# Six-axis robot arm for unloading die casting machines

**Who needs it and why**
- Die casting foundries: the arm reaches into the open die, draws out the hot casting and lays it down behind.
- Dealers who build casting cells sell it and set it on their own pedestal inside a fence. Their fitters service it on site with hand tools and a hoist.

**What it must do**
- Carry 30 kg at the tool flange, gripper included, centred up to 200 mm ahead of the flange and 150 mm off its axis.
- Reach 2.43 m from the swing axis to the wrist centre.
- Swing through at least 300°.
- Turn at 100°/s or more on the three main axes and 200°/s or more on the wrist axes.
- Return to a taught point within 0.2 mm.
- Come with an air gripper for round sprues of 25 to 40 mm.
- Know its position after a power cut.
- Let each axis be freed by hand with the drives off.
- If control fails, be caught mechanically on each main axis at full speed and load.

**Limits**
- Mass: 1,150 kg at most.
- With the lower arm upright, nothing that turns stands more than 650 mm behind the swing axis.
- IP54, against release spray, oil mist and dust.

**What it fits**
- Pedestal: three M20 bolts on a 350 mm radius, one ahead and two behind at ±45°. The rear two have 35 mm guide sleeves.
- Tool flange: ISO 9409-1-80-6-M8.
- Supply: 400 V three-phase and 24 V, from a separate control cabinet.

**How many, and who makes it**
- 300 a year.
- We are machine builders with a foundry and a gear shop. We hob and harden gears but have no gear grinder.

---

**What the load asks**

The payload's centre lies up to 340 mm ahead of axis 5 and 150 mm to the side, 372 mm in all. That is 30 × 9.81 × 0.372 = 109 Nm on axes 4 and 5, and 30 × 9.81 × 0.15 = 44 Nm on axis 6. The harder problem is the arm's own weight, far from the shoulder.

**Decisions**

1. **Drive the elbow from the shoulder.** A motor at the elbow is simpler. But the motor (15 kg) and its output wheel (about 11 kg) would add 26 × 9.81 × 0.89 = 227 Nm to axis 2, before their case. So both motors sit on the frame. One turns the lower arm. The other turns a crank, and a tie rod completes a parallelogram of 300 × 890 mm.

2. **Link lengths.** The shoulder stands 200 mm ahead of axis 1, the lower arm is 890 mm, and the wrist lies 1,380 mm out and 150 mm above the elbow. With axis 3 at its −60° limit, shoulder to wrist is 2,231 mm, so the reach is 2,431 mm.

3. **Balance the lower arm with springs and the upper arm with a weight.**
   - With the crank held, axis 2 lifts the whole upper arm at the elbow. At estimated masses that is 185 × 9.81 × 0.89 + 95 × 9.81 × 0.445 = 2,030 Nm, more than the drive's rated 1,290 Nm.
   - A counterweight 0.7 m behind the axis would need 2,030 / (9.81 × 0.7) = 296 kg and break the mass limit.
   - Two nested springs in a can do it instead. At 95° they are squeezed 183 mm: 101 N/mm × 183 = 18.5 kN on a 121 mm lever, or 2.2 kNm.
   - On the crank a weight is right, because it turns with the upper arm and takes off much of its moment. It is cast steel, being too thick for our iron.

4. **Two spur stages, with play set from outside.**
   - One stage of 106:1 from a 12-tooth pinion of module 1.5 would need a 1.9 m wheel. Two stages, 12:164 and 13:101, give 106.2.
   - The motor's 13.5 Nm becomes 13.5 × 106.2 × 0.9 = 1,290 Nm. Axes 1 to 3 share the gears.
   - Unground teeth scatter. In fixed bores, 0.1 mm of play at the output wheel would be 0.1 × 2,430 / 151.5 = 1.6 mm at the wrist.
   - So each lay shaft runs in two sleeves bored 0.3 mm off centre. A rod through the hollow shaft turns both alike with the case shut, and a set screw locks it. Each main motor slides 0.5 mm either way on its face before its screws are tightened.

5. **One frame casting.** Separate gear cases bolted to a turntable would have to be lined up. In one ductile iron casting, both shoulder seats are bored on one axis, and the three chambers share their oil and one drain. Below, a single crossed roller bearing, 329 mm across and 46 mm high, carries weight and tilt together, and its hollow centre passes the harness.

6. **Wrist motors behind the elbow.** Motors 5 and 6 at the wrist would add 2 × 9.8 × 9.81 × 1.38 = 265 Nm to axis 3. Behind the elbow they help to balance it. Their drive runs through the forearm in a solid shaft inside a hollow one, then through bevel and spur gears in the oil-filled wrist. The forearm is a 121 × 7 mm steel tube; 30 kg at the wrist centre bends it about 0.2 mm.

7. **Catch a runaway arm.** An ear on the lower arm meets two polyurethane buffers, each taking an estimated 500 J in 30 mm. The crank has half that way before it would hit the frame, so its buffer is a harder grade. Two rubber pads on the lower arm limit the angle between the arms. Axis 1 has a 40 mm steel pin that meets a lug on the base.

**Torque and speed**

| Axis | Asked, static | Rated / peak | Speed | Motor speed |
|---|---|---|---|---|
| 1 | none; it only accelerates | 1,290 / 2,100 Nm | 150°/s | 2,650 rpm |
| 2 | 2,030 Nm, less the balancer | 1,290 / 3,600 Nm | 120°/s | 2,120 rpm |
| 3 | about 930 Nm, estimated | 1,290 / 2,100 Nm | 120°/s | 2,120 rpm |
| 4 | 109 Nm | 270 / 500 Nm | 225°/s | 3,000 rpm |
| 5 | 109 Nm | 200 / 400 Nm | 250°/s | 3,150 rpm |
| 6 | 44 Nm | 70 / 140 Nm | 330°/s | 3,600 rpm |

The motors may run at 4,000 rpm. The controller limits torque to what the gears bear. Axis 2 may pass 2,100 Nm only at a crawl, to lift the arm with its balancer off. Its brake holds 30 × 106 = 3.2 kNm, enough without the springs.

**Cables, position and hand release**

Eleven lines rise through a 60 mm pipe on axis 1. A free loop in the base shares out the swing, and further loops serve shoulder and elbow. The motor cables end in keyed plugs, so a fitter can change a motor and leave its cable in place. A board in the base reads the six resolvers and counts turns from its own cell. Six sunken buttons release the brakes one by one.

**How the pieces are made**

- Base, frame, links, gear covers and wrist: ductile iron, sand-cast, then faced and bored. At 300 a year, patterns and cores suit such hollow shapes.
- Terminal boxes and the arm's gear cover: sand-cast aluminium.
- Gears: 16MnCr5. Spurs are hobbed and bevels milled; all are case-hardened, then ground on their seats. Output wheels are forged first, and their bores ground true to the hardened teeth.
- Shafts, journals and pins: turned; the two long shafts in the forearm are sawn from tube and bar, then ground. Flat lids, sheet brackets and plates: laser-cut.
- Forearm tube: welded to its ends, stress-relieved, then ground in line.
- Bought: motors, brakes, resolvers, bearings, seals, buffers, connectors, gripper and valve.

**Order of assembly**

1. Build the axis 1 train on the frame's bottom, close it with the frame and lower it onto the base.
2. Fit the connector plate, with its boards, to the base. Set the play of axis 1 and mount its motor.
3. Hold lower arm, crank, tie rod and balancer between the gear cases; push in the output shafts, set the output wheels on them, and bolt each pair to its link.
4. Fit the lay shafts, close the covers, set the play, then mount the motors and hang the balancer on the frame.
5. Build wrist and forearm on the bench, hoist them, push in the elbow journals from outside, and pin the tie rod.
6. Pull in the harness, fill with oil, and set each axis to its mark.

The balancer is welded shut round its springs and exchanged whole. A jack screw holds its piston meanwhile.

**Check against the brief**

- Payload 30 kg: met in static torque on the wrist axes. Axes 2 and 3 rest on estimated masses; to be tested.
- Reach: met, 2,431 mm.
- Swing: met, 330°.
- Speed: met, 120°/s at the slowest main axis and 225°/s at the slowest wrist axis, each moving alone. Turning axis 4 also drives 5 and 6, so the controller must limit combined moves.
- Return within 0.2 mm: to be tested. The flanks stay as hobbed and hardened. At full reach, axis 1 may have 0.2 × 151.5 / 2,430 = 0.012 mm of play at its wheel; setting leaves 0.01 mm at the tightest tooth and more elsewhere. Unless measured wheels keep within that, their teeth must be ground outside.
- Gripper: met for size, 22 to 46 mm. Its hold on a full load is to be tested. Gripper and plate take about 6 kg of the payload.
- Position after a power cut: to be tested.
- Hand release: met while the cabinet's separate release supply is live.
- Runaway: to be tested on all three main axes, above all the crank's buffer and the rubber pads. On axis 1 the payload alone brings ½ × 30 × (2.77 × 2.62)² = 790 J to an unbuffered pin, which is expected to bend and must then be changed. The arm's own energy comes on top. Before release, the whole must be worked out for each axis with its motor still driving, and any pin, lug, buffer or pad that falls short enlarged.
- Mass: about 1,000 kg estimated; met.
- Room behind: met, about 580 mm at the balancer's end.
- IP54: to be tested.
- Pedestal, tool flange and supply: met. Three M20 clearance holes lie on a 350 mm radius, the rear two with 35 mm seats; the flange has six M8 on an 80 mm circle; motors take 400 V, brakes and boards 24 V.
- Service on site: shown for motors only. For the balancer, whose front pin is screwed in behind a gear case, and for pressed and shrunk parts, the jobs and tools must be worked out.

**Weak spots still open**

- Axes 4 and 6 have no hard stops, so only the controller keeps the gripper's hoses from winding up. The buyer must be asked whether that will do; if not, the hoses need rotary joints.
- Each lay shaft is pressed into its inner bearing in place, through the rollers. A light fit of 0.01 mm keeps that force low.
- The first castings of base, arm housing and lower arm must be cut open to look for small voids.
- The outer balancer spring needs ground ends to keep its coils apart at 95°.

design.py (build123d, millimetres) builds the pieces and their assembly, and ends with product, the parts list, where each made piece names the folder of its shop programs. Its other words: bodies: what moves as one, the first standing still; joins: how the copies of a body hold; joints: a tree, each at 0 in the pose drawn; loops: pins that close a linkage; couples: gears, screws, belts and cables; springs: their two ends; cables: drawn only; order: each copy with the way it comes from, and how far; show: about six seconds of the product at work; stands: false if it is held, hung or bolted down; mounted: what a wall, door or bench holds; yearly: how many are made in a year; spec: the ratings, loads, sizes and flows of such a product; drives: what moves each axis; tools: tool points with their payload. Part 1 of 6:

FILE: design.py
"""Six-axis industrial robot with a parallel bar: 30 kg payload, 2.43 m reach. Axis 1 is z, and the arm points to -x."""

import math
from collections import defaultdict, namedtuple
from functools import cache

from build123d import *


# ---------------------------------------------------------------- kinds of feature

Spur = namedtuple("Spur", "module teeth shift z0 z1")  # teeth from z0 to z1; one tooth stands on +x
Bevel = namedtuple("Bevel", "module teeth mate shift face")  # apex at the origin, body toward +z, shafts square to each other
Turned = namedtuple("Turned", "outside inside", defaults=[()])  # corners (diameter, z) from the low end to the high one
Keyway = namedtuple("Keyway", "d z0 z1 width")  # DIN 6885 A, on +x of a seat d across
Bearing = namedtuple("Bearing", "kind bore outside width")
# Machined features lie on a plane. Levels are measured along its normal, and the tool comes from the side of top.
Facing = namedtuple("Facing", "plane outline top floor band close", defaults=[0, False])  # band: only so wide along the rim; close: walls stand by it
Seat = namedtuple("Seat", "plane at d top floor rough lead", defaults=[0, 0.8])  # rough: the hole that is there before; lead: its chamfer
Sleeve = namedtuple("Sleeve", "bore outside width rod tang screw")  # a cup whose bore lies ECCENTRIC toward -y; the rod that turns it, that rod over its flat, and the screw that locks it
Hole = namedtuple("Hole", "plane at kind d top floor")  # kind: drill, flat, ream, tap, fine (pitch 1.5) or sink (countersunk for that screw)

PITCH = {3: 0.5, 4: 0.7, 5: 0.8, 6: 1, 8: 1.25, 10: 1.5, 12: 1.75, 16: 2, 20: 2.5}
FINE = 1.5
CLEAR = {3: 3.4, 4: 4.5, 5: 5.5, 6: 6.6, 8: 9, 10: 11, 12: 13.5, 16: 17.5, 20: 24}
CAP_HEAD = {3: (5.5, 2.5), 4: (7, 3), 5: (8.5, 4), 6: (10, 5), 8: (13, 6), 10: (16, 8), 12: (18, 10), 16: (24, 14), 20: (30, 17)}  # ISO 4762: head, key
KEY_DEPTH = {5: 3, 6: 3.5}  # DIN 6885: depth in the shaft, by the key's width
STOCK, DRAFT, EDGE = 2.5, 1.5, 0.5  # machining stock and draft of castings, chamfer of turned edges
PRESS, SLIP, PILOT = 0.03, 0.03, 0.11  # on the shaft's diameter; a pilot guides what dowels or screws then fix
SLOT_PLAY, SLOT_TRAVEL = 0.05, 0.5  # a dowel's slot is so much wider than the dowel, and lets it stand so far off either way
HEAVY, SHIM = 0.05, 0.5  # the shrink fit of the most loaded wheels; shims are chosen at assembly to set bearings and bevels
# Teeth are cut BACKLASH thin. Each spur mesh that can be adjusted is set in until 0.01 of play is left at its tightest tooth: lay shafts by their eccentric sleeves, motors by
# sliding them in their wide pilot bores. The wrist's spurs run in fixed bores, which are SET_OUT further apart, as the wheels grow in the quench.
BACKLASH, SET_IN, SET_OUT, ECCENTRIC = 0.06, 0.15, 0.1, 0.3
# A lay shaft's two sleeves slip into their seats. A rod runs free through the hollow shaft, and its flats lie in a slot in each sleeve's floor, one way round only. With the case
# shut, a half-round key turns the rod, and so both sleeves alike
SLEEVE_RELIEF, SLEEVE_BACK, ROD_PROUD, SET_SCREW = 2, 4, 2, 10  # behind the bearing: the floor's two faces; the rod's end stands so far out of it; the screw's length
BEVEL_RELIEF = 0.01  # modules more off each bevel tooth; their shims close the play that is drawn
MARK = 4  # synchronising marks are drilled spots, which face each other where an axis is at its zero


def interference(d):
    return PRESS if d <= 30 else 0.05 if d <= 100 else 0.07


def shaft_for(d):
    """The shaft that a ring of that bore is pressed onto."""
    return d + interference(d)


def bore_for(d):
    """The bore that a ring of that diameter is pressed into."""
    return d - interference(d)


def snug(d):
    """Ball, needle and spherical roller bearings have a play of their own, which a tighter seat than k5 or N7 would take up."""
    return 0.01 if d <= 40 else 0.02 if d <= 80 else 0.03


def race_shaft(d):
    return d + snug(d)


def race_bore(d):
    return d - snug(d)


# ---------------------------------------------------------------- plane geometry


def polar(r, angle, about=(0, 0)):
    return about[0] + r * math.cos(math.radians(angle)), about[1] + r * math.sin(math.radians(angle))


def ring(pcd, count, first=0, about=(0, 0)):
    return [polar(pcd / 2, first + 360 * k / count, about) for k in range(count)]


def paired(*points):
    """The points, and their mirror images in the x axis."""
    return [*points, *((x, -y) for x, y in points if y)]


def disc(d, at=(0, 0)):
    return [(*at, d / 2)]


def rounded(*corners):
    """The circles that round a polygon's corners (x, y, radius), anticlockwise; a hollow corner gives a negative radius."""
    if sum(a[0] * b[1] - b[0] * a[1] for a, b in zip(corners, corners[1:] + corners[:1])) < 0:
        corners = corners[::-1]
    circles = []
    for before, (x, y, r), after in zip(corners[-1:] + corners[:-1], corners, corners[1:] + corners[:1]):
        a, b = math.atan2(y - before[1], x - before[0]), math.atan2(after[1] - y, after[0] - x)
        bend = (b - a + math.pi) % math.tau - math.pi
        r = math.copysign(r, bend)
        circles.append((*polar(r / math.cos(bend / 2), math.degrees(a + bend / 2) + 90, (x, y)), r))
    return circles


def oblong(x0, x1, y0, y1, r):
    return rounded((x0, y0, r), (x1, y0, r), (x1, y1, r), (x0, y1, r))


def octagon(half, corner, r, about=(0, 0)):
    """A square with its corners cut off."""
    return rounded(*((*polar(s * (half - corner), a + 90, polar(half, a, about)), r) for a in range(0, 360, 90) for s in (-1, 1)))


def belt(circles, grow=0, least=3):
    """The arcs (centre, radius, first angle, sweep) of an outline laid anticlockwise round circles (x, y, r), and moved outward by grow."""
    if len(circles) == 1:
        return [(circles[0][:2], circles[0][2] + grow, 0, 360)]
    normals = [math.degrees(math.atan2(b[1] - a[1], b[0] - a[0]) - math.acos((a[2] - b[2]) / math.dist(a[:2], b[:2]))) for a, b in zip(circles, circles[1:] + circles[:1])]
    arcs = []
    for (x, y, r), first, last in zip(circles, normals[-1:] + normals[:-1], normals):
        sweep = (last - first) % 360 - 360 * (r < 0)
        radius = max(r + grow, min(r, least)) if r >= 0 else min(r + grow, max(r, -least))
        arcs.append((polar((r + grow - radius) / math.cos(math.radians(sweep / 2)), first + sweep / 2, (x, y)), radius, first, sweep))
    return arcs


def outline(circles, grow=0):
    """The sketch of such an outline."""
    arcs = belt(circles, grow)
    if len(arcs) == 1:
        return Face(Wire.make_circle(arcs[0][1], Plane((*arcs[0][0], 0))))
    edges = []
    for (centre, r, first, sweep), (onward, radius, angle, _) in zip(arcs, arcs[1:] + arcs[:1]):
        if r:
            edges.append(Edge.make_three_point_arc(*(polar(r, first + sweep * f, centre) for f in (0, 0.5, 1))))
        edges.append(Edge.make_line(polar(r, first + sweep, centre), polar(radius, angle, onward)))
    return Face(Wire(edges))


def along(circles, grow, count, first=0.0):
    """Points at even steps along an outline."""
    wire = outline(circles, grow).outer_wire()
    return [(round(p.X), round(p.Y)) for p in (wire.position_at((k + first) / count) for k in range(count))]


def steps(z, *runs):
    """Corners of a stepped shaft or bore that begins at z: runs are (diameter, z where it ends)."""
    return [corner for (d, end), start in zip(runs, [z] + [run[1] for run in runs]) for corner in ((d, start), (d, end))]


def holes(plane, points, kind, d, top, floor):
    return [Hole(plane, at, kind, d, top, floor) for at in points]


def bolt_holes(plane, points, size, top, seat, floor, recess=0):
    """Clearance holes with a counterbore or spot face down to seat."""
    return holes(plane, points, "drill", CLEAR[size], top, floor) + holes(plane, points, "flat", recess or CAP_HEAD[size][0] + 2, top, seat)


def dowel_slot(plane, pair, d, top, floor):
    """The slot for the first of two dowels. It points at the second one's round hole, so it clocks the piece and takes up the scatter of their distance."""
    (x, y), (u, v) = pair
    angle = math.degrees(math.atan2(v - y, u - x))
    return Facing(plane, [(*polar(s * SLOT_TRAVEL, angle, (x, y)), (d + SLOT_PLAY) / 2) for s in (-1, 1)], top, floor, 0, True)


def mark(plane, at, top, way=1, d=MARK):
    """A synchronising mark in a face that looks toward way."""
    return Hole(plane, at, "drill", d, top, top - way)


O = (0, 0)
PLAN, SIDE, END = Plane.XY, Plane.XZ, Plane.YZ  # levels along +z, -y and +x

# ---------------------------------------------------------------- the axes

SHOULDER_X, SHOULDER_Z = -200, 680
LOWER_ARM, CRANK_ARM, TUBE_RISE, UPPER_ARM, FLANGE_REACH = 890, 300, 150, 1380, 140
BASE_TURN, WRIST_TILT = 38, 45

# ---------------------------------------------------------------- bought bearings and seals

BEARINGS = {
    "32928": Bearing("tapered roller bearing", 140, 190, 32), "32016": Bearing("tapered roller bearing", 80, 125, 29),
    "30204": Bearing("tapered roller bearing", 20, 47, 15.25), "32010": Bearing("tapered roller bearing", 50, 80, 20),
    "32920": Bearing("tapered roller bearing", 100, 140, 25), "30207": Bearing("tapered roller bearing", 35, 72, 18.25),
    "30201": Bearing("tapered roller bearing", 12, 32, 10.75), "32004": Bearing("tapered roller bearing", 20, 42, 15),
    "22207": Bearing("spherical roller bearing", 35, 72, 23), "HK2820": Bearing("drawn cup needle roller bearing", 28, 35, 20),
    "NKI17": Bearing("needle roller bearing", 17, 29, 16), "6010": Bearing("ball bearing", 50, 80, 16),
    "6020": Bearing("sealed ball bearing", 100, 150, 24), "61817": Bearing("ball bearing", 85, 110, 13),
    "61910": Bearing("ball bearing", 50, 72, 12), "61907": Bearing("sealed ball bearing", 35, 55, 10),
    "6004": Bearing("sealed ball bearing", 20, 42, 12), "6205": Bearing("sealed ball bearing", 25, 52, 15),
    "6202": Bearing("ball bearing", 15, 35, 11), "6002": Bearing("sealed ball bearing", 15, 32, 9),
}
CAGE_ROOM = {"32928": 6, "32016": 6, "32010": 4}  # DIN 5418: a tapered bearing's cage stands out past the back of its cup, and so much is kept free there
SEALS = {"Turntable seal": (240, 270, 15), "Pipe seal": (70, 90, 10), "Shoulder seal": (140, 170, 12), "Elbow seal": (56, 80, 7), "Tube seal": (125, 150, 12),
         "Tilt seal": (85, 100, 7), "Wrist seal": (50, 72, 8), "Rod seal": (46, 72, 8), "Inner rod seal": (46, 62, 7), "Rod wiper": (30, 40, 7),
         "Hollow shaft seal": (36, 50, 7), "Inner shaft seal": (21, 30, 7), "Roll pinion seal": (15, 26, 7)}
TRACKS = {"Shoulder seal": 139.8, "Tilt seal": 84.8, "Hollow shaft seal": 35.85, "Inner shaft seal": 20.9, "Roll pinion seal": 14.9}  # at the low end of h11, so that they pass through a bearing's ring untouched
CAPS = {"End cap": (75, 9), "Shaft cap": (50, 7), "Core plug": (30, 5), "Can cap": (85, 10), "Lay cap": (55, 6)}
STOP_WIDE, STOP_LONG, STOP_HIGH, STOP_BASE = 45, 70, 60, 5  # end stop buffers, on a steel base that takes an M10 screw
RUBBER_FIT = 0.3  # caps and bungs are so much larger than their holes
GASKET_SHEET, GASKET = 2, 1.6  # as cut, and as squeezed
SLEW_BORE, SLEW_SPLIT, SLEW_D, SLEW_Z, SLEW_TOP = 191, 260, 329, 199, 245  # crossed roller bearing of axis 1
SLEW_INNER, SLEW_HOLES = ring(215, 20, 9), ring(305, 20)
SLEW_OUTER = SLEW_HOLES[1:]  # the lay shaft's bearing stands over the first hole

# ---------------------------------------------------------------- main gear train, alike for axes 1 to 3
# Its z runs from the robot's middle plane outward (from TRAIN_RISE upward on axis 1), and its x from the axis to the motor.

TRAIN_ANGLE, TRAIN_RISE = -45, 102
OUTPUT_TEETH, SECOND_TEETH = Spur(3, 101, -0.5, 168, 212), Spur(3, 13, 0.5, 167.5, 235)
FIRST_TEETH, PINION_TEETH = Spur(1.5, 164, -0.4, 215, 235), Spur(1.5, 12, 0.4, 214, 236)


def tip(gear):
    return gear.module * (gear.teeth + 2 + 2 * gear.shift)


def centres(a, b, set_in=SET_IN):
    return a.module * (a.teeth + b.teeth) / 2 - set_in


def shaft_bore(turned, size):
    """The way for a setting rod, drilled from both ends of its lay shaft."""
    z0, z1 = turned.outside[0][1], turned.outside[-1][1]
    return [Hole(PLAN, O, "drill", 1.25 * size.rod, end, (z0 + z1) / 2 + way) for end, way in ((z0, 1), (z1, -1))]


LAY = (centres(OUTPUT_TEETH, SECOND_TEETH), 0)
MOTOR = (LAY[0] + centres(FIRST_TEETH, PINION_TEETH), 0)
LAY_SLEEVE, LAY_SEAT = Sleeve(race_bore(47), 56, 15, 8, 5, 12), (LAY[0], ECCENTRIC)  # the sleeves are drawn in the middle of their range
HUB_FACE, CASE_BOSS, CASE_BACK, CASE_FLOOR, CASE_JOINT, COVER_FLOOR, COVER_FLAT, MOTOR_FACE, CAP_SEAT = 120, 124, 140, 152, 222, 237, 247, 262, 277
INNER_RACE, OUTER_RACE, LAY_INNER, LAY_END, LAY_RACE = 142, 240, 151, 253, BEARINGS["30204"].width
LAY_OUTER = LAY_END - LAY_RACE  # with the three before it, where the four bearings begin
INNER_POCKET, OUTER_POCKET = LAY_INNER - SLEEVE_BACK, LAY_END + SLEEVE_BACK  # the floors of the sleeves' seats
WHEEL_BACK, WHEEL_FRONT, WHEEL_BORE, WHEEL_WEB, WHEEL_RIM, WHEEL_HUB = 180, 200, 94, 14, 264, 160
WHEEL_RING = ring(116, 12, 15)
WHEEL_DOWELS = WHEEL_RING[::6]
WHEEL_SCREWS = [p for p in WHEEL_RING if p not in WHEEL_DOWELS]
WHEEL_DRAINS = ring(215, 4, 45)
WHEEL_CUTS = [Facing(PLAN, disc(WHEEL_HUB), WHEEL_FRONT + 3, WHEEL_FRONT), Facing(PLAN, disc(WHEEL_HUB), WHEEL_BACK - 3, WHEEL_BACK),
              Seat(PLAN, O, WHEEL_BORE, WHEEL_BACK, WHEEL_FRONT + 3, WHEEL_BORE - 10)]
WHEEL_HOLES = holes(PLAN, WHEEL_SCREWS, "drill", CLEAR[12], WHEEL_FRONT, WHEEL_BACK - 1) + holes(PLAN, WHEEL_DOWELS, "ream", 12, WHEEL_FRONT, WHEEL_BACK - 2)
WHEEL_DRAIN_HOLES = holes(PLAN, WHEEL_DRAINS, "drill", 7, WHEEL_FRONT, WHEEL_BACK)
# The lay shaft's teeth run on through the first wheel as a spline: their ground tips centre it, and their flanks, which are pressed into its slots, drive it without play.
SPLINE_PILOT, SPLINE_START, SPLINE_BORE, SPLINE_D = 45, 221, 38, 43
LAY_JOURNAL = race_shaft(20)  # k5, a light press: the inner cone can't pass the output wheel, so it lies in its cup as the shaft goes in
LAY_SHAFT = Turned(steps(LAY_INNER, (LAY_JOURNAL, LAY_INNER + LAY_RACE), (27, SECOND_TEETH.z0), (tip(SECOND_TEETH), FIRST_TEETH.z0), (shaft_for(SPLINE_PILOT), SPLINE_START - 1),
                         (SPLINE_D - 0.6, SECOND_TEETH.z1), (27, LAY_OUTER - SHIM), (LAY_JOURNAL, LAY_END)))
LAY_SHAFT_HOLES = shaft_bore(LAY_SHAFT, LAY_SLEEVE)
FIRST_WHEEL = Turned(steps(FIRST_TEETH.z0, (tip(FIRST_TEETH), FIRST_TEETH.z1)), steps(FIRST_TEETH.z0, (SPLINE_PILOT, SPLINE_START), (SPLINE_BORE, FIRST_TEETH.z1)))
FIRST_WHEEL_HOLES = holes(PLAN, ring(140, 6, 30), "drill", 50, FIRST_TEETH.z1, FIRST_TEETH.z0 - 1)
MOTOR_NOSE, PEDESTAL = 22, 64  # the motor's shaft stands so far out of its flange; motor 1 stands so much further from its wheel
MAIN_PINION = Turned(steps(PINION_TEETH.z0, (tip(PINION_TEETH), PINION_TEETH.z1), (15 + PRESS, MOTOR_FACE + 8)))
# The long pinion runs in a bearing of its own, which floats in a cup. The cup is registered on the motor's pilot and screwed to its face, so it slides with the motor as the mesh is set.
MAIN_PILOT, PILOT_HIGH = 110, 3
CUP_RACE, CUP_FACE, CUP_FLANGE, CUP_RIM, CUP_SCREWS = 251, MOTOR_FACE + PEDESTAL - PILOT_HIGH, 9, 120, ring(90, 4, 45)
LONG_PINION = Turned(steps(PINION_TEETH.z0, (tip(PINION_TEETH), PINION_TEETH.z1), (15, CUP_RACE - 2)) + [(19, CUP_RACE)]
                     + steps(CUP_RACE, (race_shaft(25), CUP_RACE + 15), (30, MOTOR_FACE + PEDESTAL - MOTOR_NOSE), (15 + PRESS, MOTOR_FACE + PEDESTAL + 8)))
PINION_CUP = Turned(steps(CUP_RACE - 5, (66, CUP_FACE - CUP_FLANGE), (CUP_RIM, CUP_FACE + PILOT_HIGH - 0.5)),
                    steps(CUP_RACE - 5, (46, CUP_RACE - 1), (52 + SLIP, CUP_RACE + 17), (54, CUP_FACE), (MAIN_PILOT, CUP_FACE + PILOT_HIGH - 0.5)))
PINION_CUP_HOLES = holes(PLAN, CUP_SCREWS, "drill", CLEAR[6], CUP_FACE, CUP_FACE - CUP_FLANGE - 1)
OUTPUT_SHAFT = Turned(steps(HUB_FACE - 6, (90 - PILOT, HUB_FACE), (TRACKS["Shoulder seal"], INNER_RACE - 3))
                      + steps(INNER_RACE - 1, (shaft_for(140), INNER_RACE + 32), (156, WHEEL_BACK), (WHEEL_BORE - SLIP, WHEEL_FRONT - 1), (88, OUTER_RACE - SHIM), (shaft_for(80), OUTER_RACE + 29)),
                      steps(HUB_FACE - 6, (50, OUTER_RACE + 29)))
OUTPUT_SHAFT_HOLES = holes(PLAN, WHEEL_SCREWS, "drill", CLEAR[12], WHEEL_BACK, HUB_FACE - 1) + holes(PLAN, WHEEL_DOWELS, "ream", 12, WHEEL_BACK, HUB_FACE - 2)
SHOULDER = Plane((SHOULDER_X, 0, SHOULDER_Z))


def train_plane(side, origin=(0, 0, 0)):
    """The train of axis 2 (side -1) or 3 (side 1)."""
    u = polar(1, TRAIN_ANGLE)
    return Plane(origin, x_dir=(u[0], 0, u[1]), z_dir=(0, side, 0))


TRAINS = {1: Plane((0, 0, TRAIN_RISE), x_dir=(*polar(1, TRAIN_ANGLE), 0), z_dir=(0, 0, 1)), 2: train_plane(-1, SHOULDER.origin), 3: train_plane(1, SHOULDER.origin)}

# ---------------------------------------------------------------- servo motors with their terminal boxes

Servo = namedtuple("Servo", "flange thick pcd screw pilot length nose shaft socket rotor rear")
MAIN_SERVO = Servo(160, 14, 180, 10, MAIN_PILOT, 141, MOTOR_NOSE, 28, 15, 84, tuple(ring(124, 4, 45)))
WRIST_SERVO = Servo(100, 12, 115, 6, 80, 250, 18, 22, 14, 56, tuple(ring(84, 2)))
MAIN_BODY_D, END_SHIELD, SEAM = 144, 14, 1  # a seam parts each end shield from the stator
FACE_THREAD = 13  # of the four M6 holes in a main motor's pilot
MAIN_PILOT_BORE, WRIST_PILOT_BORE = MAIN_SERVO.pilot + 1, WRIST_SERVO.pilot + 0.6  # room to slide a motor as far as its screws let it
BRAKE_DEEP = 38
SOCKET_AT, SOCKET_HALF, SOCKET_FOOT, SOCKET_SCREWS = (69, 0), 7, 3, paired((0, 29))  # each motor's leads end in a socket in its box
PLUG_YS, PLUG_RISE, PLUG_REACH = (-13, 13), 13, 21  # power with brake and earth, and resolver with PTC; they come from +x
BOX_HEIGHT, BOX_FLOOR, LID = 37, 8, 4
BOX = rounded((-82, -30, 30), (-48, -74, 30), (112, -74, 30), (146, -32, 30), (146, 32, 30), (112, 74, 30), (-48, 74, 30), (-82, 30, 30))
BOX_SCREWS, BOX_GLANDS = paired((-66, 35), (38, 66), (131, 35)), [(104, -18), (104, 18)]


def socket_holes(at, turn=0):
    return holes(PLAN, [polar(y, turn + 90, at) for _, y in SOCKET_SCREWS], "tap", 4, BOX_FLOOR, -2)


BOX_CUTS = [Facing(PLAN, BOX, BOX_HEIGHT + 2, BOX_HEIGHT, 20), Facing(PLAN, BOX, -2, 0)]
BOX_HOLES = holes(PLAN, BOX_SCREWS, "tap", 5, BOX_HEIGHT, BOX_HEIGHT - 11) + holes(PLAN, BOX_GLANDS, "fine", 20, 0, BOX_FLOOR + 4) + socket_holes(SOCKET_AT)
BOX_FIXINGS = holes(PLAN, MAIN_SERVO.rear, "drill", CLEAR[5], -2, BOX_FLOOR + 1)

# ---------------------------------------------------------------- gear cases and covers of axes 2 and 3

PEAR = [(0, 0, 192), (325, -86, 36), (379, -42, 31), (379, 42, 31), (325, 86, 36)]
PEAR_SCREWS = paired(*(polar(179, 180 - 27.7 * k) for k in (1, 2, 3)), (-179, 0), (67, 168), (153, 149), (239, 129), (325, 109), (400, 45))
PEAR_DOWELS, OIL_PLUGS, CAP_SCREWS = paired(polar(179, 107)), paired((-39, 127)), ring(186, 3, 60)
MOTOR_PAD = octagon(83, 17, 12, MOTOR)
MOTOR_SCREWS = ring(MAIN_SERVO.pcd, 4, 45, MOTOR)
CAP_D, COVER_SEAT, PLUG_SEAT, RECESS_D = 166, 240, 264, 30
LAY_BOSS, LAY_BOSS_TOP = [(*LAY, 39), (210, -50, 6), (210, 50, 6)], 272  # it flares toward the motor's pad, and its cap hides the set screw
LAY_CAP_SEAT = LAY_BOSS_TOP - CAPS["Lay cap"][1]
COVER_CUTS = [Facing(PLAN, PEAR, CASE_JOINT - 3, CASE_JOINT, 30), Seat(PLAN, O, bore_for(125), COVER_FLOOR, OUTER_RACE + 29, 104), Seat(PLAN, LAY_SEAT, LAY_SLEEVE.outside, COVER_FLOOR, OUTER_POCKET),
              Seat(PLAN, LAY, CAPS["Lay cap"][0], LAY_BOSS_TOP, LAY_CAP_SEAT),
              Facing(PLAN, MOTOR_PAD, MOTOR_FACE + 3, MOTOR_FACE, 50, True), Seat(PLAN, MOTOR, MAIN_PILOT_BORE, MOTOR_FACE, COVER_FLOOR - 1, 102),
              Seat(PLAN, O, CAP_D + 1, CAP_SEAT + 4, CAP_SEAT, 104, 0), Seat(PLAN, O, 112, CAP_SEAT, OUTER_RACE + 28, 104)]
DOWEL_MATES = [min(PEAR_SCREWS, key=lambda at: math.dist(at, dowel)) for dowel in PEAR_DOWELS]  # each dowel shares an oblong recess with the screw beside it
COVER_RECESSES = (holes(PLAN, [at for at in PEAR_SCREWS if at not in DOWEL_MATES], "flat", RECESS_D, COVER_FLAT + 3, COVER_SEAT)
                  + [Facing(PLAN, disc(RECESS_D, dowel) + disc(RECESS_D, at), COVER_FLAT + 3, COVER_SEAT, 0, True) for dowel, at in zip(PEAR_DOWELS, DOWEL_MATES)])
COVER_SLOT = dowel_slot(PLAN, PEAR_DOWELS, 10, CASE_JOINT, COVER_SEAT + 0.5)
COVER_HOLES = (holes(PLAN, PEAR_DOWELS[1:], "ream", 10, COVER_SEAT, CASE_JOINT - 2) + holes(PLAN, MOTOR_SCREWS, "tap", 10, MOTOR_FACE, MOTOR_FACE - 19)
               + holes(PLAN, CAP_SCREWS, "flat", 22, CAP_SEAT + 8, CAP_SEAT + 4) + holes(PLAN, CAP_SCREWS, "tap", 6, CAP_SEAT + 4, CAP_SEAT - 9)
               + holes(PLAN, OIL_PLUGS, "flat", 30, PLUG_SEAT + 4, PLUG_SEAT) + holes(PLAN, OIL_PLUGS, "fine", 20, PLUG_SEAT, COVER_FLOOR - 4)
               + [Hole(PLAN, LAY_SEAT, "tap", LAY_SLEEVE.screw, LAY_CAP_SEAT, OUTER_POCKET - 4)])
COVER_FIXINGS = holes(PLAN, PEAR_SCREWS, "drill", CLEAR[8], CASE_JOINT - 3, COVER_FLAT + 4)
HUB_CAP = Turned(steps(CAP_SEAT - 6, (112 + 2 * PRESS, CAP_SEAT), (CAP_D, CAP_SEAT + 4)),
                 steps(CAP_SEAT - 6, (107, OUTER_RACE + 29 + CAGE_ROOM["32016"]), (0, CAP_SEAT + 4)))  # its spigot is hollowed for the bearing's cage

# ---------------------------------------------------------------- base (its nose points to -x)

BASE_R, BASE_TOP, BASE_SKIRT, BASE_WALL, BASE_PAD, BASE_DECK = 310, 197, 4, 16, 182, 158
BASE_REAR, BASE_HALF, BASE_BOX = 530, 212, 190
FOOT_HEIGHT, FOOT_R, LUG_LOW, LUG_TOP = 55, 40, 182, 235
FEET = [polar(350, angle) for angle in (180, 45, -45)]
SLOPE_ANGLE, SLOPE_FOOT = 40, 68
SLOPE = Plane((BASE_REAR, 0, SLOPE_FOOT), x_dir=(0, 1, 0), z_dir=(math.sin(math.radians(SLOPE_ANGLE)), 0, math.cos(math.radians(SLOPE_ANGLE))))  # its y runs uphill
HUB_SCREWS, HUB_DOWELS = ring(134, 8, 22.5), [(72, 0)]
RAIL_R, RAIL_WIDTH, RAIL_HEIGHT, RAIL_CORNER = 212, 12, 12, 1.5  # three hoops for the cams of the optional position switch of axis 1, which is not fitted
RAIL_SCREWS, RAIL_SEAM, RAIL_SWEEP = ring(2 * RAIL_R, 4, 7), 228, 359.5  # the ends of each hoop meet at that angle
FLOOR_PLATE = [(0, 0, 306), (240, -218, -10), (506, -188, 20), (506, 188, 20), (240, 218, -10)]
FLOOR_SCREWS = paired(polar(298, 150), polar(298, 105), polar(298, 62), (380, 200), (518, 110))
PANEL, PANEL_THICK = oblong(-200, 200, 10, 176, 12), 4
PANEL_SCREWS = [(x, y) for x in (-188, 0, 188) for y in (20, 93, 166) if x or y != 93]
PANEL_MID, PLUG_XS, PLUG_WINDOW, PLUG_HOLES = 93, (136, 76), (35, 112), (32, 130)  # heavy-duty connectors, size 24 B
PLUG_SCREWS = [(x + i * PLUG_HOLES[0] / 2, PANEL_MID + j * PLUG_HOLES[1] / 2) for x in PLUG_XS for i in (-1, 1) for j in (-1, 1)]
# Earth screws: between the connectors, under the roof of the base and on the lower arm. Each lug lies on a toothed washer, on a spot that is kept bare.
EARTH_AT, BASE_EARTH, LUG_THICK, LUG_REACH = (106, 45), (325, 160), 1, 18
BOARD, BOARD_HOLES, BOARD_THICK, SPACER, BOARD_XS = (96, 70), (86, 60), 1.6, 10, {"Measurement board": -5, "Brake board": -108}
BOARD_SCREWS = [(i * BOARD_HOLES[0] / 2, j * BOARD_HOLES[1] / 2) for i in (-1, 1) for j in (-1, 1)]
CELL_AT, CELL_HOLE = (-8, 25), 2.64  # the holder of the measurement board's cell, and its two fixing holes
CELL_FIXINGS = [(CELL_AT[0] + s * 23.24, CELL_AT[1] - s * 6) for s in (1, -1)]
BUTTONS, BUTTON_HOLE = [(x, y) for y in (14, -14) for x in (-28, 0, 28)], 20
HARNESS_SCREWS, HARNESS_THICK, PIPE_BORE = paired((0, 70)), 4, 60  # under the deck a ring keeps the cables off the pipe's edge, and lets them turn
HARNESS_PLATE = [(0, 0, 40), (16, 45, -6), (0, 70, 9), (-16, 45, -6), (0, 0, 40), (-16, -45, -6), (0, -70, 9), (16, -45, -6)]
LANES = dict(zip([*ring(41, 8, 22.5), (0, 6), (0, -6), (-9.5, 0)], (11, 9, 12, 14, 9, 11, 9, 11, 8, 10, 5)))  # where the cables lie in the pipe, and how thick they are
# From the pipe the harness lies in a free loop to its clamp, so that 1.1 m of it shares the turn of axis 1
LOOP_Z, LOOP_BEND, LOOP_CLAMP, LOOP_CLAMP_LONG, LOOP_CLAMP_HALF = 46, 70, (255, 70), 30, 36
LOOP = [(0, 0, 150), *((x, y, LOOP_Z) for x, y in (O, (-215, 0), (-150, 200), (95, 200), (150, LOOP_CLAMP[1]), LOOP_CLAMP))]
LOOP_SCREWS, LOOP_POST, LOOP_SEAT = [(LOOP_CLAMP[0], LOOP_CLAMP[1] + s * 39) for s in (-1, 1)], LOOP_Z + LOOP_CLAMP_HALF, 22
SCALE_AT, SCALE, SCALE_SCREWS = (-274, 0), oblong(-14, 14, -32, 32, 3), paired((0, 24))
SCALE_TICKS = [((13, y), (5 if y else 0, y)) for y in range(-12, 13, 4)]
BASE_CUTS = [Facing(PLAN, disc(230), BASE_PAD + 3, BASE_PAD, 70, True), Seat(PLAN, O, 104, BASE_PAD, BASE_PAD - 10, 92), *(Facing(PLAN, disc(2 * FOOT_R + 4, at), -3, 0) for at in FEET),
             *(Seat(PLAN, at, 35, 0, 16, CLEAR[20]) for at in FEET[1:])]  # 35 H7 for the two guide sleeves of the pedestal
FRONT_SPOT = Hole(PLAN, FEET[0], "flat", 34, FOOT_HEIGHT + 14, FOOT_HEIGHT - 1)  # faced through the lug
BASE_FIXINGS = holes(PLAN, FEET, "drill", CLEAR[20], FOOT_HEIGHT, -4) + holes(PLAN, HUB_SCREWS, "drill", CLEAR[16], BASE_PAD + 3, BASE_DECK - 1)
BASE_HOLES = (holes(PLAN, FEET[:1], "drill", 36, LUG_TOP + 1, FOOT_HEIGHT + 12) + holes(PLAN, FEET[1:], "flat", 38, FOOT_HEIGHT + 1, FOOT_HEIGHT - 1)
              + holes(PLAN, HUB_SCREWS, "flat", 28, BASE_DECK - 1, BASE_DECK + 1) + holes(PLAN, HUB_DOWELS, "ream", 12, BASE_PAD, BASE_DECK - 2)
              + holes(PLAN, RAIL_SCREWS, "tap", 5, BASE_TOP, BASE_TOP - 11) + holes(PLAN, FLOOR_SCREWS, "tap", 4, BASE_SKIRT, BASE_SKIRT + 12)
              + holes(PLAN, [(SCALE_AT[0] + x, y) for x, y in SCALE_SCREWS], "tap", 5, LUG_TOP, LUG_TOP - 13) + holes(SLOPE, PANEL_SCREWS, "tap", 6, 0, -13)
              + holes(PLAN, HARNESS_SCREWS, "tap", 6, BASE_DECK, BASE_DECK + 11) + holes(PLAN, LOOP_SCREWS, "tap", 8, LOOP_POST, LOOP_POST + 23)
              + holes(PLAN, [BASE_EARTH], "tap", 4, BASE_BOX - BASE_WALL, BASE_BOX - BASE_WALL + 10))

# ---------------------------------------------------------------- axis 1 and the frame

HUB_TOP = TRAIN_RISE + WHEEL_BACK
HUB = Turned(steps(BASE_PAD - 8, (104 - PILOT, BASE_PAD), (SEALS["Turntable seal"][0], SLEW_Z), (SLEW_BORE - 2 * SLIP, SLEW_Z + 20), (156, HUB_TOP), (WHEEL_BORE - SLIP, HUB_TOP + 19)),
             steps(BASE_PAD - 8, (90, BASE_PAD + 2), (75, HUB_TOP + 19)))
TRAIN_1 = Plane((0, 0, 0), x_dir=TRAINS[1].x_dir, z_dir=(0, 0, 1))
BASE_PLAN = Plane((0, 0, 0), x_dir=(*polar(1, BASE_TURN), 0), z_dir=(0, 0, 1))
HUB_HOLES = (holes(BASE_PLAN, HUB_SCREWS, "tap", 16, BASE_PAD, BASE_PAD + 31) + holes(BASE_PLAN, HUB_DOWELS, "ream", 12, BASE_PAD, BASE_PAD + 18)
             + holes(TRAIN_1, SLEW_INNER, "tap", 12, SLEW_Z, BASE_PAD - 4) + holes(TRAIN_1, WHEEL_SCREWS, "tap", 12, HUB_TOP, HUB_TOP - 24) + holes(TRAIN_1, WHEEL_DOWELS, "ream", 12, HUB_TOP, HUB_TOP - 22))
SEAL_RING_D, SEAL_RING_BORE, SEAL_RING_THICK, SEAL_RING_FACE, SEAL_RING_SEAT = 346, 246, 25, 20, 13
# Its recess centres it on the slewing bearing's outer ring, and is cut in one clamping with the seal's seat
SEAL_RING_CUTS = [Seat(PLAN, O, SLEW_D + PILOT, SEAL_RING_THICK, SEAL_RING_FACE, SEAL_RING_BORE), Seat(PLAN, O, SEALS["Turntable seal"][1], SEAL_RING_FACE, 4, SEAL_RING_BORE)]
SEAL_RING_HOLES = bolt_holes(PLAN, SLEW_OUTER, 12, 0, SEAL_RING_SEAT, SEAL_RING_THICK + 1)
PIPE_SEAT, PIPE_TOP, PIPE_FIT = 385, 434, 70.09
CABLE_PIPE = Turned(steps(BASE_PAD - 10, (70, PIPE_SEAT - 5), (74, PIPE_SEAT), (PIPE_FIT, PIPE_TOP)), steps(BASE_PAD - 10, (PIPE_BORE, PIPE_TOP)))
PAN_RIM, PAN_LOW, PAN_FLOOR, PAN_BOSS, PAN_BORE, FRAME_JOINT, FRAME_DECK, FRAME_TOP = 233, 250, 263, 268, 246, 287, 351, 420
FRAME = [(-165, 120, 35), (-165, -120, 35), (-120, -168, 35), (160, -268, 38), (290, -278, 30), (292, -75, 28), (20, 22, 178), (-120, 168, 35)]
DOME = [(-163, 118, 35), (-163, -118, 35), (-118, -164, 35), (0, 0, 184), (-118, 164, 35)]
FRAME_RING = along(FRAME, -12, 22, 0.2)
FRAME_DOWELS = FRAME_RING[::11]
FRAME_SCREWS = [p for p in FRAME_RING if p not in FRAME_DOWELS]
LAY_1, MOTOR_1 = polar(LAY[0], TRAIN_ANGLE), polar(MOTOR[0], TRAIN_ANGLE)
MOTOR_1_FACE = TRAIN_RISE + MOTOR_FACE + PEDESTAL
LOCK_BOSS = FRAME_TOP + 3  # the long setting rod rises through the dome's wall to its set screw
LAY_VENT = Plane(TRAINS[1].location * Pos(LAY[0] - 7, 0, OUTER_POCKET) * Rot(0, -35, 0))  # a slanted hole lets the air out of the upper lay bearing's seat, so that the oil rises into it
PEDESTAL_PAD = oblong(MOTOR_1[0] - 83, 314, -302, MOTOR_1[1] + 83, 24)
PAN_CUTS = [Facing(PLAN, FRAME, FRAME_JOINT + 3, FRAME_JOINT, 28), Seat(TRAIN_1, LAY_SEAT, LAY_SLEEVE.outside, PAN_BOSS + 0.4, TRAIN_RISE + INNER_POCKET),
            Seat(PLAN, O, SLEW_D - 8, SLEW_TOP - 3, SLEW_TOP, SLEW_SPLIT + 10, 0), Seat(PLAN, O, SLEW_D + PILOT, PAN_RIM, SLEW_TOP, SLEW_D - 7)]
DRAIN_AT, OIL_WAYS = (250, -200), paired((20, 165))  # the three chambers are filled through the gear covers and drained here
PAN_FIXINGS = holes(PLAN, FRAME_SCREWS, "drill", CLEAR[10], PAN_LOW, FRAME_JOINT + 4)
PAN_SLOT = dowel_slot(PLAN, FRAME_DOWELS, 10, FRAME_JOINT, FRAME_JOINT - 17)
PAN_HOLES = (holes(PLAN, FRAME_SCREWS, "flat", 27, PAN_RIM - 1, PAN_LOW + 11) + holes(PLAN, FRAME_DOWELS[1:], "ream", 10, FRAME_JOINT, PAN_SLOT.floor)
             + holes(TRAIN_1, SLEW_OUTER, "tap", 12, SLEW_TOP, PAN_BOSS + 4) + [Hole(PLAN, DRAIN_AT, "flat", 30, PAN_LOW - 1, PAN_LOW + 2), Hole(PLAN, DRAIN_AT, "fine", 20, PAN_LOW + 2, PAN_FLOOR + 4)])
LIFT_EYE, STOP_AT, STOP_SEAT, TAIL_LOW = (-47, 838), (356, 0), 399, 345
TRUNNION, BALANCER_Y, BRACKET_GAP, BRACKET_THICK = (478, 520), -48, 100, 32
BRACKET_SCREWS, BRACKET_DOWELS = [(391, 441), (391, 386), (424, 362), (455, 386)], [(391, 414), (474, 408)]
TAIL = rounded((372, TAIL_LOW, 6), (486, TAIL_LOW, 8), (492, 424, 10), (430, 430, 20), (408, 458, 12), (372, 458, 10))
TAIL_SIDES = {side: -BALANCER_Y + side * BRACKET_GAP for side in (1, -1)}  # levels on SIDE
TAIL_WINDOW = oblong(402, 468, -122, 26, 12)
# The tail's root is a closed box that runs onto the deck, the dome and the motor's pedestal; its core leaves underneath.
TAIL_ROOT = rounded((140, TAIL_LOW - 2, 4), (380, TAIL_LOW - 2, 6), (380, 440, 6), (330, 438, 30), (290, 421, 30), (140, FRAME_TOP - 2, 4))
TAIL_HOLLOW, TAIL_ROOF = rounded((158, -116, 12), (306, -116, 16), (306, 26, 16), (186, 26, 12), (186, -40, 40)), 402
TAIL_GUSSET = rounded((190, 40, 4), (392, 40, 2), (250, 85, 20), (190, 85, 4))  # its tip stops short of the crank
CLAMP_PADS, CLAMP_SEAT, CLAMP_SCREWS = [(70, -110), (105, 58)], FRAME_TOP + 3, paired((0, 20))  # they hold the motor cables clear of the balancer and the crank
CLAMP_HOLES = [(y, z, d) for z, d in ((8, 11), (21, 9)) for y in (-7, 7)]

# End stops: the lower arm's ear meets two buffers on the back of the near gear case, and the crank one on the dome, within a degree past the controller's limits.
# The loaded arm brings 500 J at full speed, which a buffer takes in 30 mm with some 45 kN at the last.
# The crank has half that way before it would meet the frame, so its buffer is of a harder grade.
AXIS_2_RANGE, CRANK_LOWEST = (-70, 95), -30
BALANCER_ANGLE = math.degrees(math.atan2(TRUNNION[1] - SHOULDER_Z, TRUNNION[0] - SHOULDER_X))
EAR_REACH, EAR_R, EAR_ROOT, EAR_TOP, EAR_HORN, EAR_STOP = 125, 52, 72, 119, 135, 114  # the last three: how far its face, its horns and the buffers' middles lie off the middle plane
EAR_LEVER, EAR_SET, EAR_GAP = 153, 25, 2  # a buffer pushes so far from axis 2, on a flank that lies so far behind the radius; the gap at the limit
EAR_FLANK = math.degrees(math.asin((EAR_R + EAR_SET) / EAR_REACH))
CRANK_HUB, CRANK_UNDER, CRANK_STOP = 98, -84, (230, 106)  # the crank's lower edge looks that way, and is met so far along it, at that y

STOP_LUG, SHOULDER_CORE, CASE_FOOT = 44, 162, 196  # the last two: the cored bore of a bearing boss, and the outer face of a case's foot and lifting eye
CRANK_WAY = rounded((70, FRAME_TOP + 4, 0), (180, FRAME_TOP - 54, 0), (180, FRAME_TOP + 4, 0))  # the dome's edge is bevelled, so that the crank meets its buffer first


def ear_point(side, along_flank, off_flank=0, turn=0):
    """A point by one flank of the ear, with the arm turned so far."""
    angle = BALANCER_ANGLE + turn + side * EAR_FLANK
    return polar(off_flank - EAR_SET, angle + side * 90, polar(along_flank, angle))


def stop_plane(face, angle, y):
    """The seat of a buffer whose face lies at that point (x, z) and looks toward angle."""
    (x, z), (dx, dz) = polar(-STOP_HIGH, angle, face), polar(1, angle)
    return Plane((SHOULDER_X + x, y, SHOULDER_Z + z), x_dir=(0, 1, 0), z_dir=(dx, 0, dz))


EAR_ENDS = EAR_LEVER - STOP_LONG / 2, EAR_LEVER + STOP_LONG / 2
EAR = rounded(*((*ear_point(-1, reach), 6) for reach in (EAR_ENDS[0] - 4, EAR_ENDS[1])), (*polar(EAR_ENDS[1] + 4, BALANCER_ANGLE), 150),
              *((*ear_point(1, reach), 6) for reach in (EAR_ENDS[1], EAR_ENDS[0] - 4)), *((*polar(EAR_ROOT, BALANCER_ANGLE + s * 90), 6) for s in (1, -1)))
EAR_HORNS = [rounded(*((*ear_point(s, reach, off), 5) for reach, off in ((EAR_ENDS[0] + 4, 0), (EAR_ENDS[1] - 1, 0), (EAR_ENDS[1] - 16, -30), (EAR_ENDS[0] + 8, -14)))) for s in (-1, 1)]
EAR_STOPS = [stop_plane(ear_point(s, EAR_LEVER, EAR_GAP, limit), BALANCER_ANGLE + limit + s * (EAR_FLANK - 90), -EAR_STOP) for s, limit in zip((-1, 1), AXIS_2_RANGE)]
CRANK_EDGE = CRANK_UNDER + CRANK_LOWEST - 0.3
STOPS = [*EAR_STOPS, stop_plane(polar(CRANK_STOP[0], CRANK_EDGE + 90, polar(CRANK_HUB, CRANK_EDGE)), CRANK_EDGE + 180, CRANK_STOP[1])]
CASE_MARK = SHOULDER_Z + 118
STOP_SOCKET = 36, 40  # diameter and depth
STOP_PIN = Turned(steps(-145, (40, 0), (STOP_SOCKET[0] - PILOT, STOP_SOCKET[1])))
STOP_PIN_HOLES = [Hole(PLAN, O, "tap", 10, STOP_SOCKET[1], STOP_SOCKET[1] - 21)]
POINTER_FACE, POINTER_SHEET, POINTER_HALF, POINTER_TIP = -206, 2, 17, (0.5, 18)  # the tip: half its width, and its length
POINTER_SCREWS = [(y, 318) for y in (-10, 10)]
POINTER = [(POINTER_FACE, 328), (POINTER_FACE, 300), (-232, 300), (-260, 242)]  # along the face that lies on the frame
FRAME_CUTS = [Facing(PLAN, FRAME, FRAME_JOINT - 3, FRAME_JOINT, 28), Seat(TRAIN_1, LAY_SEAT, LAY_SLEEVE.outside, TRAIN_RISE + COVER_FLOOR, TRAIN_RISE + OUTER_POCKET),
              Seat(PLAN, O, 76, PIPE_SEAT - 4, PIPE_SEAT, 62, 0), Seat(PLAN, O, 70, PIPE_SEAT, 429, 62, 0),
              Facing(PLAN, PEDESTAL_PAD, MOTOR_1_FACE + 3, MOTOR_1_FACE, 0, True), Seat(PLAN, MOTOR_1, CUP_RIM + 2, MOTOR_1_FACE, TRAIN_RISE + CUP_FACE - CUP_FLANGE - 1, 110),
              *(cut for case in (TRAINS[2], TRAINS[3]) for cut in (
                  Facing(case, PEAR, CASE_JOINT + 3, CASE_JOINT, 30, True), Seat(case, O, bore_for(190), INNER_RACE + 32, INNER_RACE, SHOULDER_CORE), Seat(case, O, 170, INNER_RACE, CASE_BOSS - 1, SHOULDER_CORE),
                  Seat(case, LAY_SEAT, LAY_SLEEVE.outside, LAY_INNER + 15, INNER_POCKET))),
              *(Facing(SIDE, TAIL, level + 3 * side, level) for side, level in TAIL_SIDES.items())]
FRAME_FIXINGS = [Hole(SIDE, LIFT_EYE, "drill", 36, 200, -200)]
FRAME_HOLES = (holes(PLAN, FRAME_SCREWS, "tap", 10, FRAME_JOINT, FRAME_JOINT + 22) + holes(PLAN, FRAME_DOWELS, "ream", 10, FRAME_JOINT, FRAME_JOINT + 17)
               + holes(PLAN, ring(MAIN_SERVO.pcd, 4, 45, MOTOR_1), "tap", 10, MOTOR_1_FACE, MOTOR_1_FACE - 19)
               + holes(END, POINTER_SCREWS, "tap", 5, POINTER_FACE, POINTER_FACE + 12)
               + [Hole(PLAN, STOP_AT, "flat", 44, TAIL_LOW - 3, TAIL_LOW), Hole(PLAN, STOP_AT, "drill", STOP_SOCKET[0], TAIL_LOW, TAIL_LOW + STOP_SOCKET[1] + 1), *bolt_holes(PLAN, [STOP_AT], 10, 450, STOP_SEAT, TAIL_LOW)]
               + [Hole(TRAIN_1, LAY_SEAT, "drill", 10.2, LOCK_BOSS, TRAIN_RISE + LAY_END), Hole(TRAIN_1, LAY_SEAT, "tap", LAY_SLEEVE.screw, LOCK_BOSS, LOCK_BOSS - 18)]
               + [Hole(plane, O, "tap", 10, 0, -15) for plane in STOPS] + [mark(PLAN, (SHOULDER_X, -CASE_BOSS - 5), CASE_MARK)]
               + holes(PLAN, [(x + dx, y + dy) for x, y in CLAMP_PADS for dx, dy in CLAMP_SCREWS], "tap", 5, CLAMP_SEAT, CLAMP_SEAT - 10)
               + holes(PLAN, OIL_WAYS, "drill", 14, TRAIN_RISE + COVER_FLOOR - 1, 402) + [Hole(LAY_VENT, O, "drill", 5, -2, 24)]
               + [h for case in (TRAINS[2], TRAINS[3]) for h in holes(case, PEAR_SCREWS, "tap", 8, CASE_JOINT, CASE_JOINT - 20) + holes(case, PEAR_DOWELS, "ream", 10, CASE_JOINT, CASE_JOINT - 16)]
               + [h for side, level in TAIL_SIDES.items() for h in holes(SIDE, BRACKET_SCREWS, "tap", 12, level, level - 20 * side) + holes(SIDE, BRACKET_DOWELS, "ream", 10, level, level - 16 * side)])

# ---------------------------------------------------------------- balancer: its z runs from the trunnions toward axis 2
# It is greased for life, welded shut round its springs, and exchanged as a unit.

BALANCER_PIN = polar(EAR_REACH, BALANCER_ANGLE)  # on the lower arm; the springs pull straight through axis 2 when the arm is upright
BALANCER_LENGTH = math.dist(TRUNNION, (SHOULDER_X, SHOULDER_Z)) - math.hypot(*BALANCER_PIN)
BALANCER = Plane((TRUNNION[0], BALANCER_Y, TRUNNION[1]), x_dir=(0, 1, 0), z_dir=(-polar(1, BALANCER_ANGLE)[0], 0, -polar(1, BALANCER_ANGLE)[1]))
CAN_D, CAN_WALL, CAN_REAR, CAN_FRONT, SPRING_REAR, SPRING_FRONT, EYE_SHANK = 180, 5, 26, 434, 50, 426, 64
CAN_BORE = CAN_D - 2 * CAN_WALL
SPRING_STEP = 6  # the inner spring stands on steps, which centre the outer one
SPRINGS = {"Outer spring": (160, 20, 8, 412, 0), "Inner spring": (112, 13, 11, 400, SPRING_STEP)}  # outside, wire, coils, free length, step; of opposite hands
SPRING_PILOTS = [outside - 2 * wire - 1 for outside, wire, *_ in SPRINGS.values()]
JACK_FLOOR = -10
CAN_HEAD = Turned([(164, -82), (184, -72), (184, -40), (194, -35), (194, CAN_REAR), (CAN_BORE - PILOT, CAN_REAR), (CAN_BORE - PILOT, CAN_REAR + 8)], steps(-82, (CAPS["Can cap"][0], JACK_FLOOR), (0, CAN_REAR + 8)))
# Behind the cap an M20 jack screw holds the piston at length while the unit is hung or taken out
CAN_HEAD_HOLES = [Hole(PLAN, O, "drill", 30, CAN_REAR + 8, 19), Hole(PLAN, O, "tap", 20, JACK_FLOOR, 25)]
CAN_HEAD_CUTS = [cut for s in (1, -1) for cut in (Seat(END, O, 48, 97 * s, 94 * s, 0, 0), Seat(END, O, 36, 94 * s, 58 * s))]
BUSH_START, WIPER_START = SPRING_FRONT - 22, CAN_FRONT + 1
CAN_END = Turned(steps(BUSH_START, (SPRING_PILOTS[1], SPRING_FRONT - SPRING_STEP), (SPRING_PILOTS[0], SPRING_FRONT), (CAN_BORE - PILOT, CAN_FRONT), (CAN_D, CAN_FRONT + 8)),
                 steps(BUSH_START, (36, WIPER_START), (SEALS["Rod wiper"][1], CAN_FRONT + 8)))
STRIP_GROOVE, STRIP_START, STRIP_WIDTH = CAN_BORE - 3, SPRING_REAR - 12, 10  # a guide strip carries the piston in the honed bore
PISTON = Turned(steps(SPRING_REAR - 14, (CAN_BORE - 1, STRIP_START), (STRIP_GROOVE, STRIP_START + STRIP_WIDTH), (CAN_BORE - 1, SPRING_REAR), (SPRING_PILOTS[0], SPRING_REAR + SPRING_STEP), (SPRING_PILOTS[1], SPRING_REAR + 18)),
                steps(SPRING_REAR - 14, (CLEAR[16], SPRING_REAR), (30.1, SPRING_REAR + 18)))
PISTON_HOLES = holes(PLAN, ring(56, 4), "drill", 10, SPRING_REAR + 18, SPRING_REAR - 15)  # the can's air passes from side to side, so it draws none from outside
ROD_D, ROD_END = 30, BALANCER_LENGTH - EYE_SHANK
PISTON_ROD_HOLES = [Hole(PLAN, O, "tap", 16, SPRING_REAR, SPRING_REAR + 32), Hole(PLAN, O, "tap", 16, ROD_END, ROD_END - 34)]
EYE_THICK = 42
ROD_EYE = [(0, 0, 48), (-EYE_SHANK + 4, 18, 4), (-EYE_SHANK + 4, -18, 4)]
ROD_EYE_HOLES = [Hole(END, O, "tap", 16, -EYE_SHANK, -EYE_SHANK + 19)]
BRACKET = [(*TRUNNION, 43), (395, 444, 21), (394, 384, 20), (424, 364, 20), (471, 405, 21)]
BRACKET_POCKET = rounded((408, 462, 8), (408, 388, 8), (426, 380, 8), (482, 440, 8), (486, 466, 8), (432, 480, 8))
BRACKET_BOSS = (431, 423)
BRACKET_CUTS = [*(Facing(PLAN, BRACKET, s * (BRACKET_THICK / 2 + 3), s * BRACKET_THICK / 2) for s in (1, -1)), Seat(PLAN, TRUNNION, 45, BRACKET_THICK / 2, -BRACKET_THICK / 2 - 1)]
BRACKET_HOLES = (holes(PLAN, BRACKET_SCREWS, "drill", CLEAR[12], 16, -17) + holes(PLAN, BRACKET_DOWELS, "ream", 10, 16, -18) + [Hole(PLAN, BRACKET_BOSS, "tap", 10, 16, -20)]
                 + [h for s in (1, -1) for h in holes(PLAN, BRACKET_SCREWS, "flat", 20, 16 * s, 8 * s)])
TRUNNION_PIN = Turned(steps(60, (30 - SLIP, BRACKET_GAP), (shaft_for(45), BRACKET_GAP + BRACKET_THICK), (76, BRACKET_GAP + BRACKET_THICK + 4)))
TRUNNION_PIN_HOLES = [Hole(PLAN, O, "tap", 12, BRACKET_GAP + BRACKET_THICK + 4, BRACKET_GAP + 16)]  # for the puller

# ---------------------------------------------------------------- lower arm, crank, counterweight and tie rod: origin on axis 2

ARM_HALF, ARM_NECK, ARM_HEAD, ARM_WALL = 87, 71, 73, 13
ARM = [(-6, LOWER_ARM - 2, 46), (-65, 596, 70), (-58, 0, 120), (0, 0, 100), (160, 160, -120)]
ARM_CREASE, ARM_CREASE_ANGLE = (-80, 722), 41  # above this line the arm narrows to pass between the elbow's cheeks
ARM_SCOOP = rounded((130, 511, 16), (-22, 326, 30), (-26, 274, 30), (130, 75, 16))
ARM_PAD = rounded((-146, 188, 6), (-44, 244, 6), (-48, 312, 6), (-142, 260, 6))
ARM_WINDOWS, WINDOW_WALL = [oblong(-28, 58, 205, 325, 22), oblong(-42, 30, 762, 822, 20)], (25, 41)  # across the rear wall: y, z; the cables leave by the upper one
BUFFERS = [((-85, 680), 160, 29.1), ((12, 568), 0, 28)]  # screw, the way that the rubber looks, and how far off the arm's face lies that backs it
BUFFER_SEAT, BUFFER_REACH, BUFFER_SLOT, BUFFER_WIDTH, BUFFER_SHEET, BUFFER_RUBBER = 89, 28.5, 2, 42, 3, 25
ARM_REAR = 40
ARM_BACK, ARM_EARTH = Plane((ARM_REAR, 0, 0), x_dir=(*polar(1, 90 + DRAFT), 0), z_dir=(*polar(1, DRAFT), 0)), (12, 362)  # the far half of the rear face
ARM_CLAMP, ARM_CLAMP_DEEP, ARM_CLAMP_YS = (24, 6, 360), 28, (-32, 32)  # inside the rear wall it carries the harness of the upper arm
ARM_CLAMP_HOLES = {"motor 4": (-18, 14), "resolver 4": (-3.5, 12), "user 1": (9, 10), "user 2": (19.5, 8)}
ARM_CLAMP_SCREWS = [((y, ARM_CLAMP[2]), ARM_REAR - (abs(y) - 7) * math.tan(math.radians(DRAFT))) for y in (ARM_CLAMP[1] + dy for dy in ARM_CLAMP_YS)]
SYNC_PAD, SYNC_PLATE_AT, SYNC_PLATE, SYNC_PLATE_SCREWS = 77, (0, LOWER_ARM - 92), oblong(-15, 15, -14, 14, 2), [(-8, -6), (8, -6)]  # axis 3 is read against the mark on the cheek
SYNC_TICKS = [((x, 13), (x, 7 if x else 3)) for x in range(-8, 9, 4)]
NEAR, FAR = train_plane(-1), train_plane(1)
ELBOW, ELBOW_RACE = (0, LOWER_ARM), 45  # the elbow's seals lie flush with the arm, clear of the cones
PIN_NECK, PIN_HEAD, PIN_SEAT, PIN_TOP, PIN_SCREWS = 46, 76, 51, 61, ring(62, 6)  # six screws clamp its flange, which takes the moment of the overhung eye
ROD_PIN = Turned(steps(-12, (race_shaft(35), 11), (shaft_for(PIN_NECK), PIN_SEAT), (PIN_HEAD, PIN_TOP)))  # z from the middle of the eye
ROD_PIN_HOLES = [Hole(PLAN, O, "tap", 10, -12, 7), *holes(PLAN, PIN_SCREWS, "drill", CLEAR[8], PIN_TOP, PIN_SEAT - 1)]
PIN_WASHER = Turned(steps(-EYE_THICK / 2, (PIN_NECK, -12)))
PIN_WASHER_HOLES = [Hole(PLAN, O, "sink", 10, -EYE_THICK / 2, -11)]
ROD_Y = 66
CRANK_NEAR, WEIGHT_NEAR, WEIGHT_FAR = 90, 104, 270


def eye_seats(plane, at, middle, way):
    """The bearing seat of a rod's eye, open toward way."""
    return [Seat(plane, at, race_bore(72), middle + way * EYE_THICK / 2, middle - way * 11, 56), Seat(plane, at, 62, middle - way * 11, middle - way * (EYE_THICK / 2 + 0.5), 56, 0)]


def pin_seats(at, middle, way, top):
    """The seat of a rod pin whose eye lies at the level middle of SIDE; the pin comes from way."""
    return [Seat(SIDE, at, PIN_HEAD + 1, top, middle + way * PIN_SEAT, 0, 0), Seat(SIDE, at, PIN_NECK, middle + way * PIN_SEAT, middle + way * 20)]


def pin_holes(at, middle, way):
    return holes(SIDE, [(at[0] + x, at[1] + y) for x, y in PIN_SCREWS], "tap", 8, middle + way * PIN_SEAT, middle + way * (PIN_SEAT - 17))


def hub_holes(plane, depth):
    return holes(plane, WHEEL_SCREWS, "tap", 12, HUB_FACE, HUB_FACE - depth) + holes(plane, WHEEL_DOWELS, "ream", 12, HUB_FACE, HUB_FACE - 18)


ARM_CUTS = [Facing(NEAR, disc(172), HUB_FACE + 3, HUB_FACE), Seat(NEAR, O, 90, HUB_FACE, HUB_FACE - 7, 78), *pin_seats(BALANCER_PIN, -BALANCER_Y, 1, EAR_TOP + 1),
            Seat(FAR, O, 150 + SLIP, ARM_HALF, 60, 128), Seat(FAR, O, 136, 60, 54, 128, 0),  # this bearing floats, as each output shaft sets its own link
            *(cut for s in (1, -1) for cut in (Facing(SIDE, disc(112, ELBOW), s * (ARM_HEAD + 3), s * ARM_HEAD), Seat(SIDE, ELBOW, bore_for(80), s * ARM_HEAD, s * ELBOW_RACE, 66),
                                                Seat(SIDE, ELBOW, 72, s * ELBOW_RACE, s * (ELBOW_RACE - CAGE_ROOM["32010"]), 66, 0)))]
ARM_HOLES = hub_holes(NEAR, 24) + [h for s in (1, -1) for at, *_ in BUFFERS for h in (Hole(SIDE, at, "flat", 46, s * 93, s * BUFFER_SEAT), Hole(SIDE, at, "tap", 10, s * BUFFER_SEAT, s * 72))]
ARM_HOLES += [*pin_holes(BALANCER_PIN, -BALANCER_Y, 1), mark(PLAN, (0, 6 - HUB_FACE), 85), Hole(ARM_BACK, ARM_EARTH, "tap", 4, 0, -10),
              *(Hole(END, at, "sink", 6, level, ARM_CLAMP[0] - 1) for at, level in ARM_CLAMP_SCREWS),
              *holes(SIDE, [(SYNC_PLATE_AT[0] + x, SYNC_PLATE_AT[1] + y) for x, y in SYNC_PLATE_SCREWS], "tap", 5, SYNC_PAD, SYNC_PAD - 12)]
CRANK_PIN = (CRANK_ARM, 0)
CRANK_TAIL = [(548, -18, 22), (548, 12, 20)]
CRANK = [(0, 0, CRANK_HUB), CRANK_TAIL[0], CRANK_TAIL[1], (420, 82, -80), (*CRANK_PIN, 56)]
WEIGHT_SCREWS = [(456, -17), (498, -17), (546, -17), (546, 13)]
CRANK_CUTS = [Facing(SIDE, CRANK, -HUB_FACE - 3, -HUB_FACE), Seat(FAR, O, 90, HUB_FACE, HUB_FACE - 7), *pin_seats(CRANK_PIN, -ROD_Y, -1, -HUB_FACE)]
CRANK_SPIGOT = (race_shaft(100), 62, 86)  # diameter, tip, shoulder: the lower arm's second bearing
CRANK_HOLES = holes(FAR, WHEEL_SCREWS, "tap", 12, HUB_FACE, HUB_FACE - 23) + holes(FAR, WHEEL_DOWELS, "ream", 12, HUB_FACE, HUB_FACE - 18) + holes(SIDE, WEIGHT_SCREWS, "flat", 20, -CRANK_NEAR + 1, -CRANK_NEAR - 13)
CRANK_HOLES += pin_holes(CRANK_PIN, -ROD_Y, -1)
CRANK_FIXINGS = holes(SIDE, WEIGHT_SCREWS, "drill", CLEAR[12], -CRANK_NEAR, -HUB_FACE - 4) + [Hole(SIDE, (190, 0), "drill", 20, -CRANK_NEAR, -HUB_FACE - 4)]
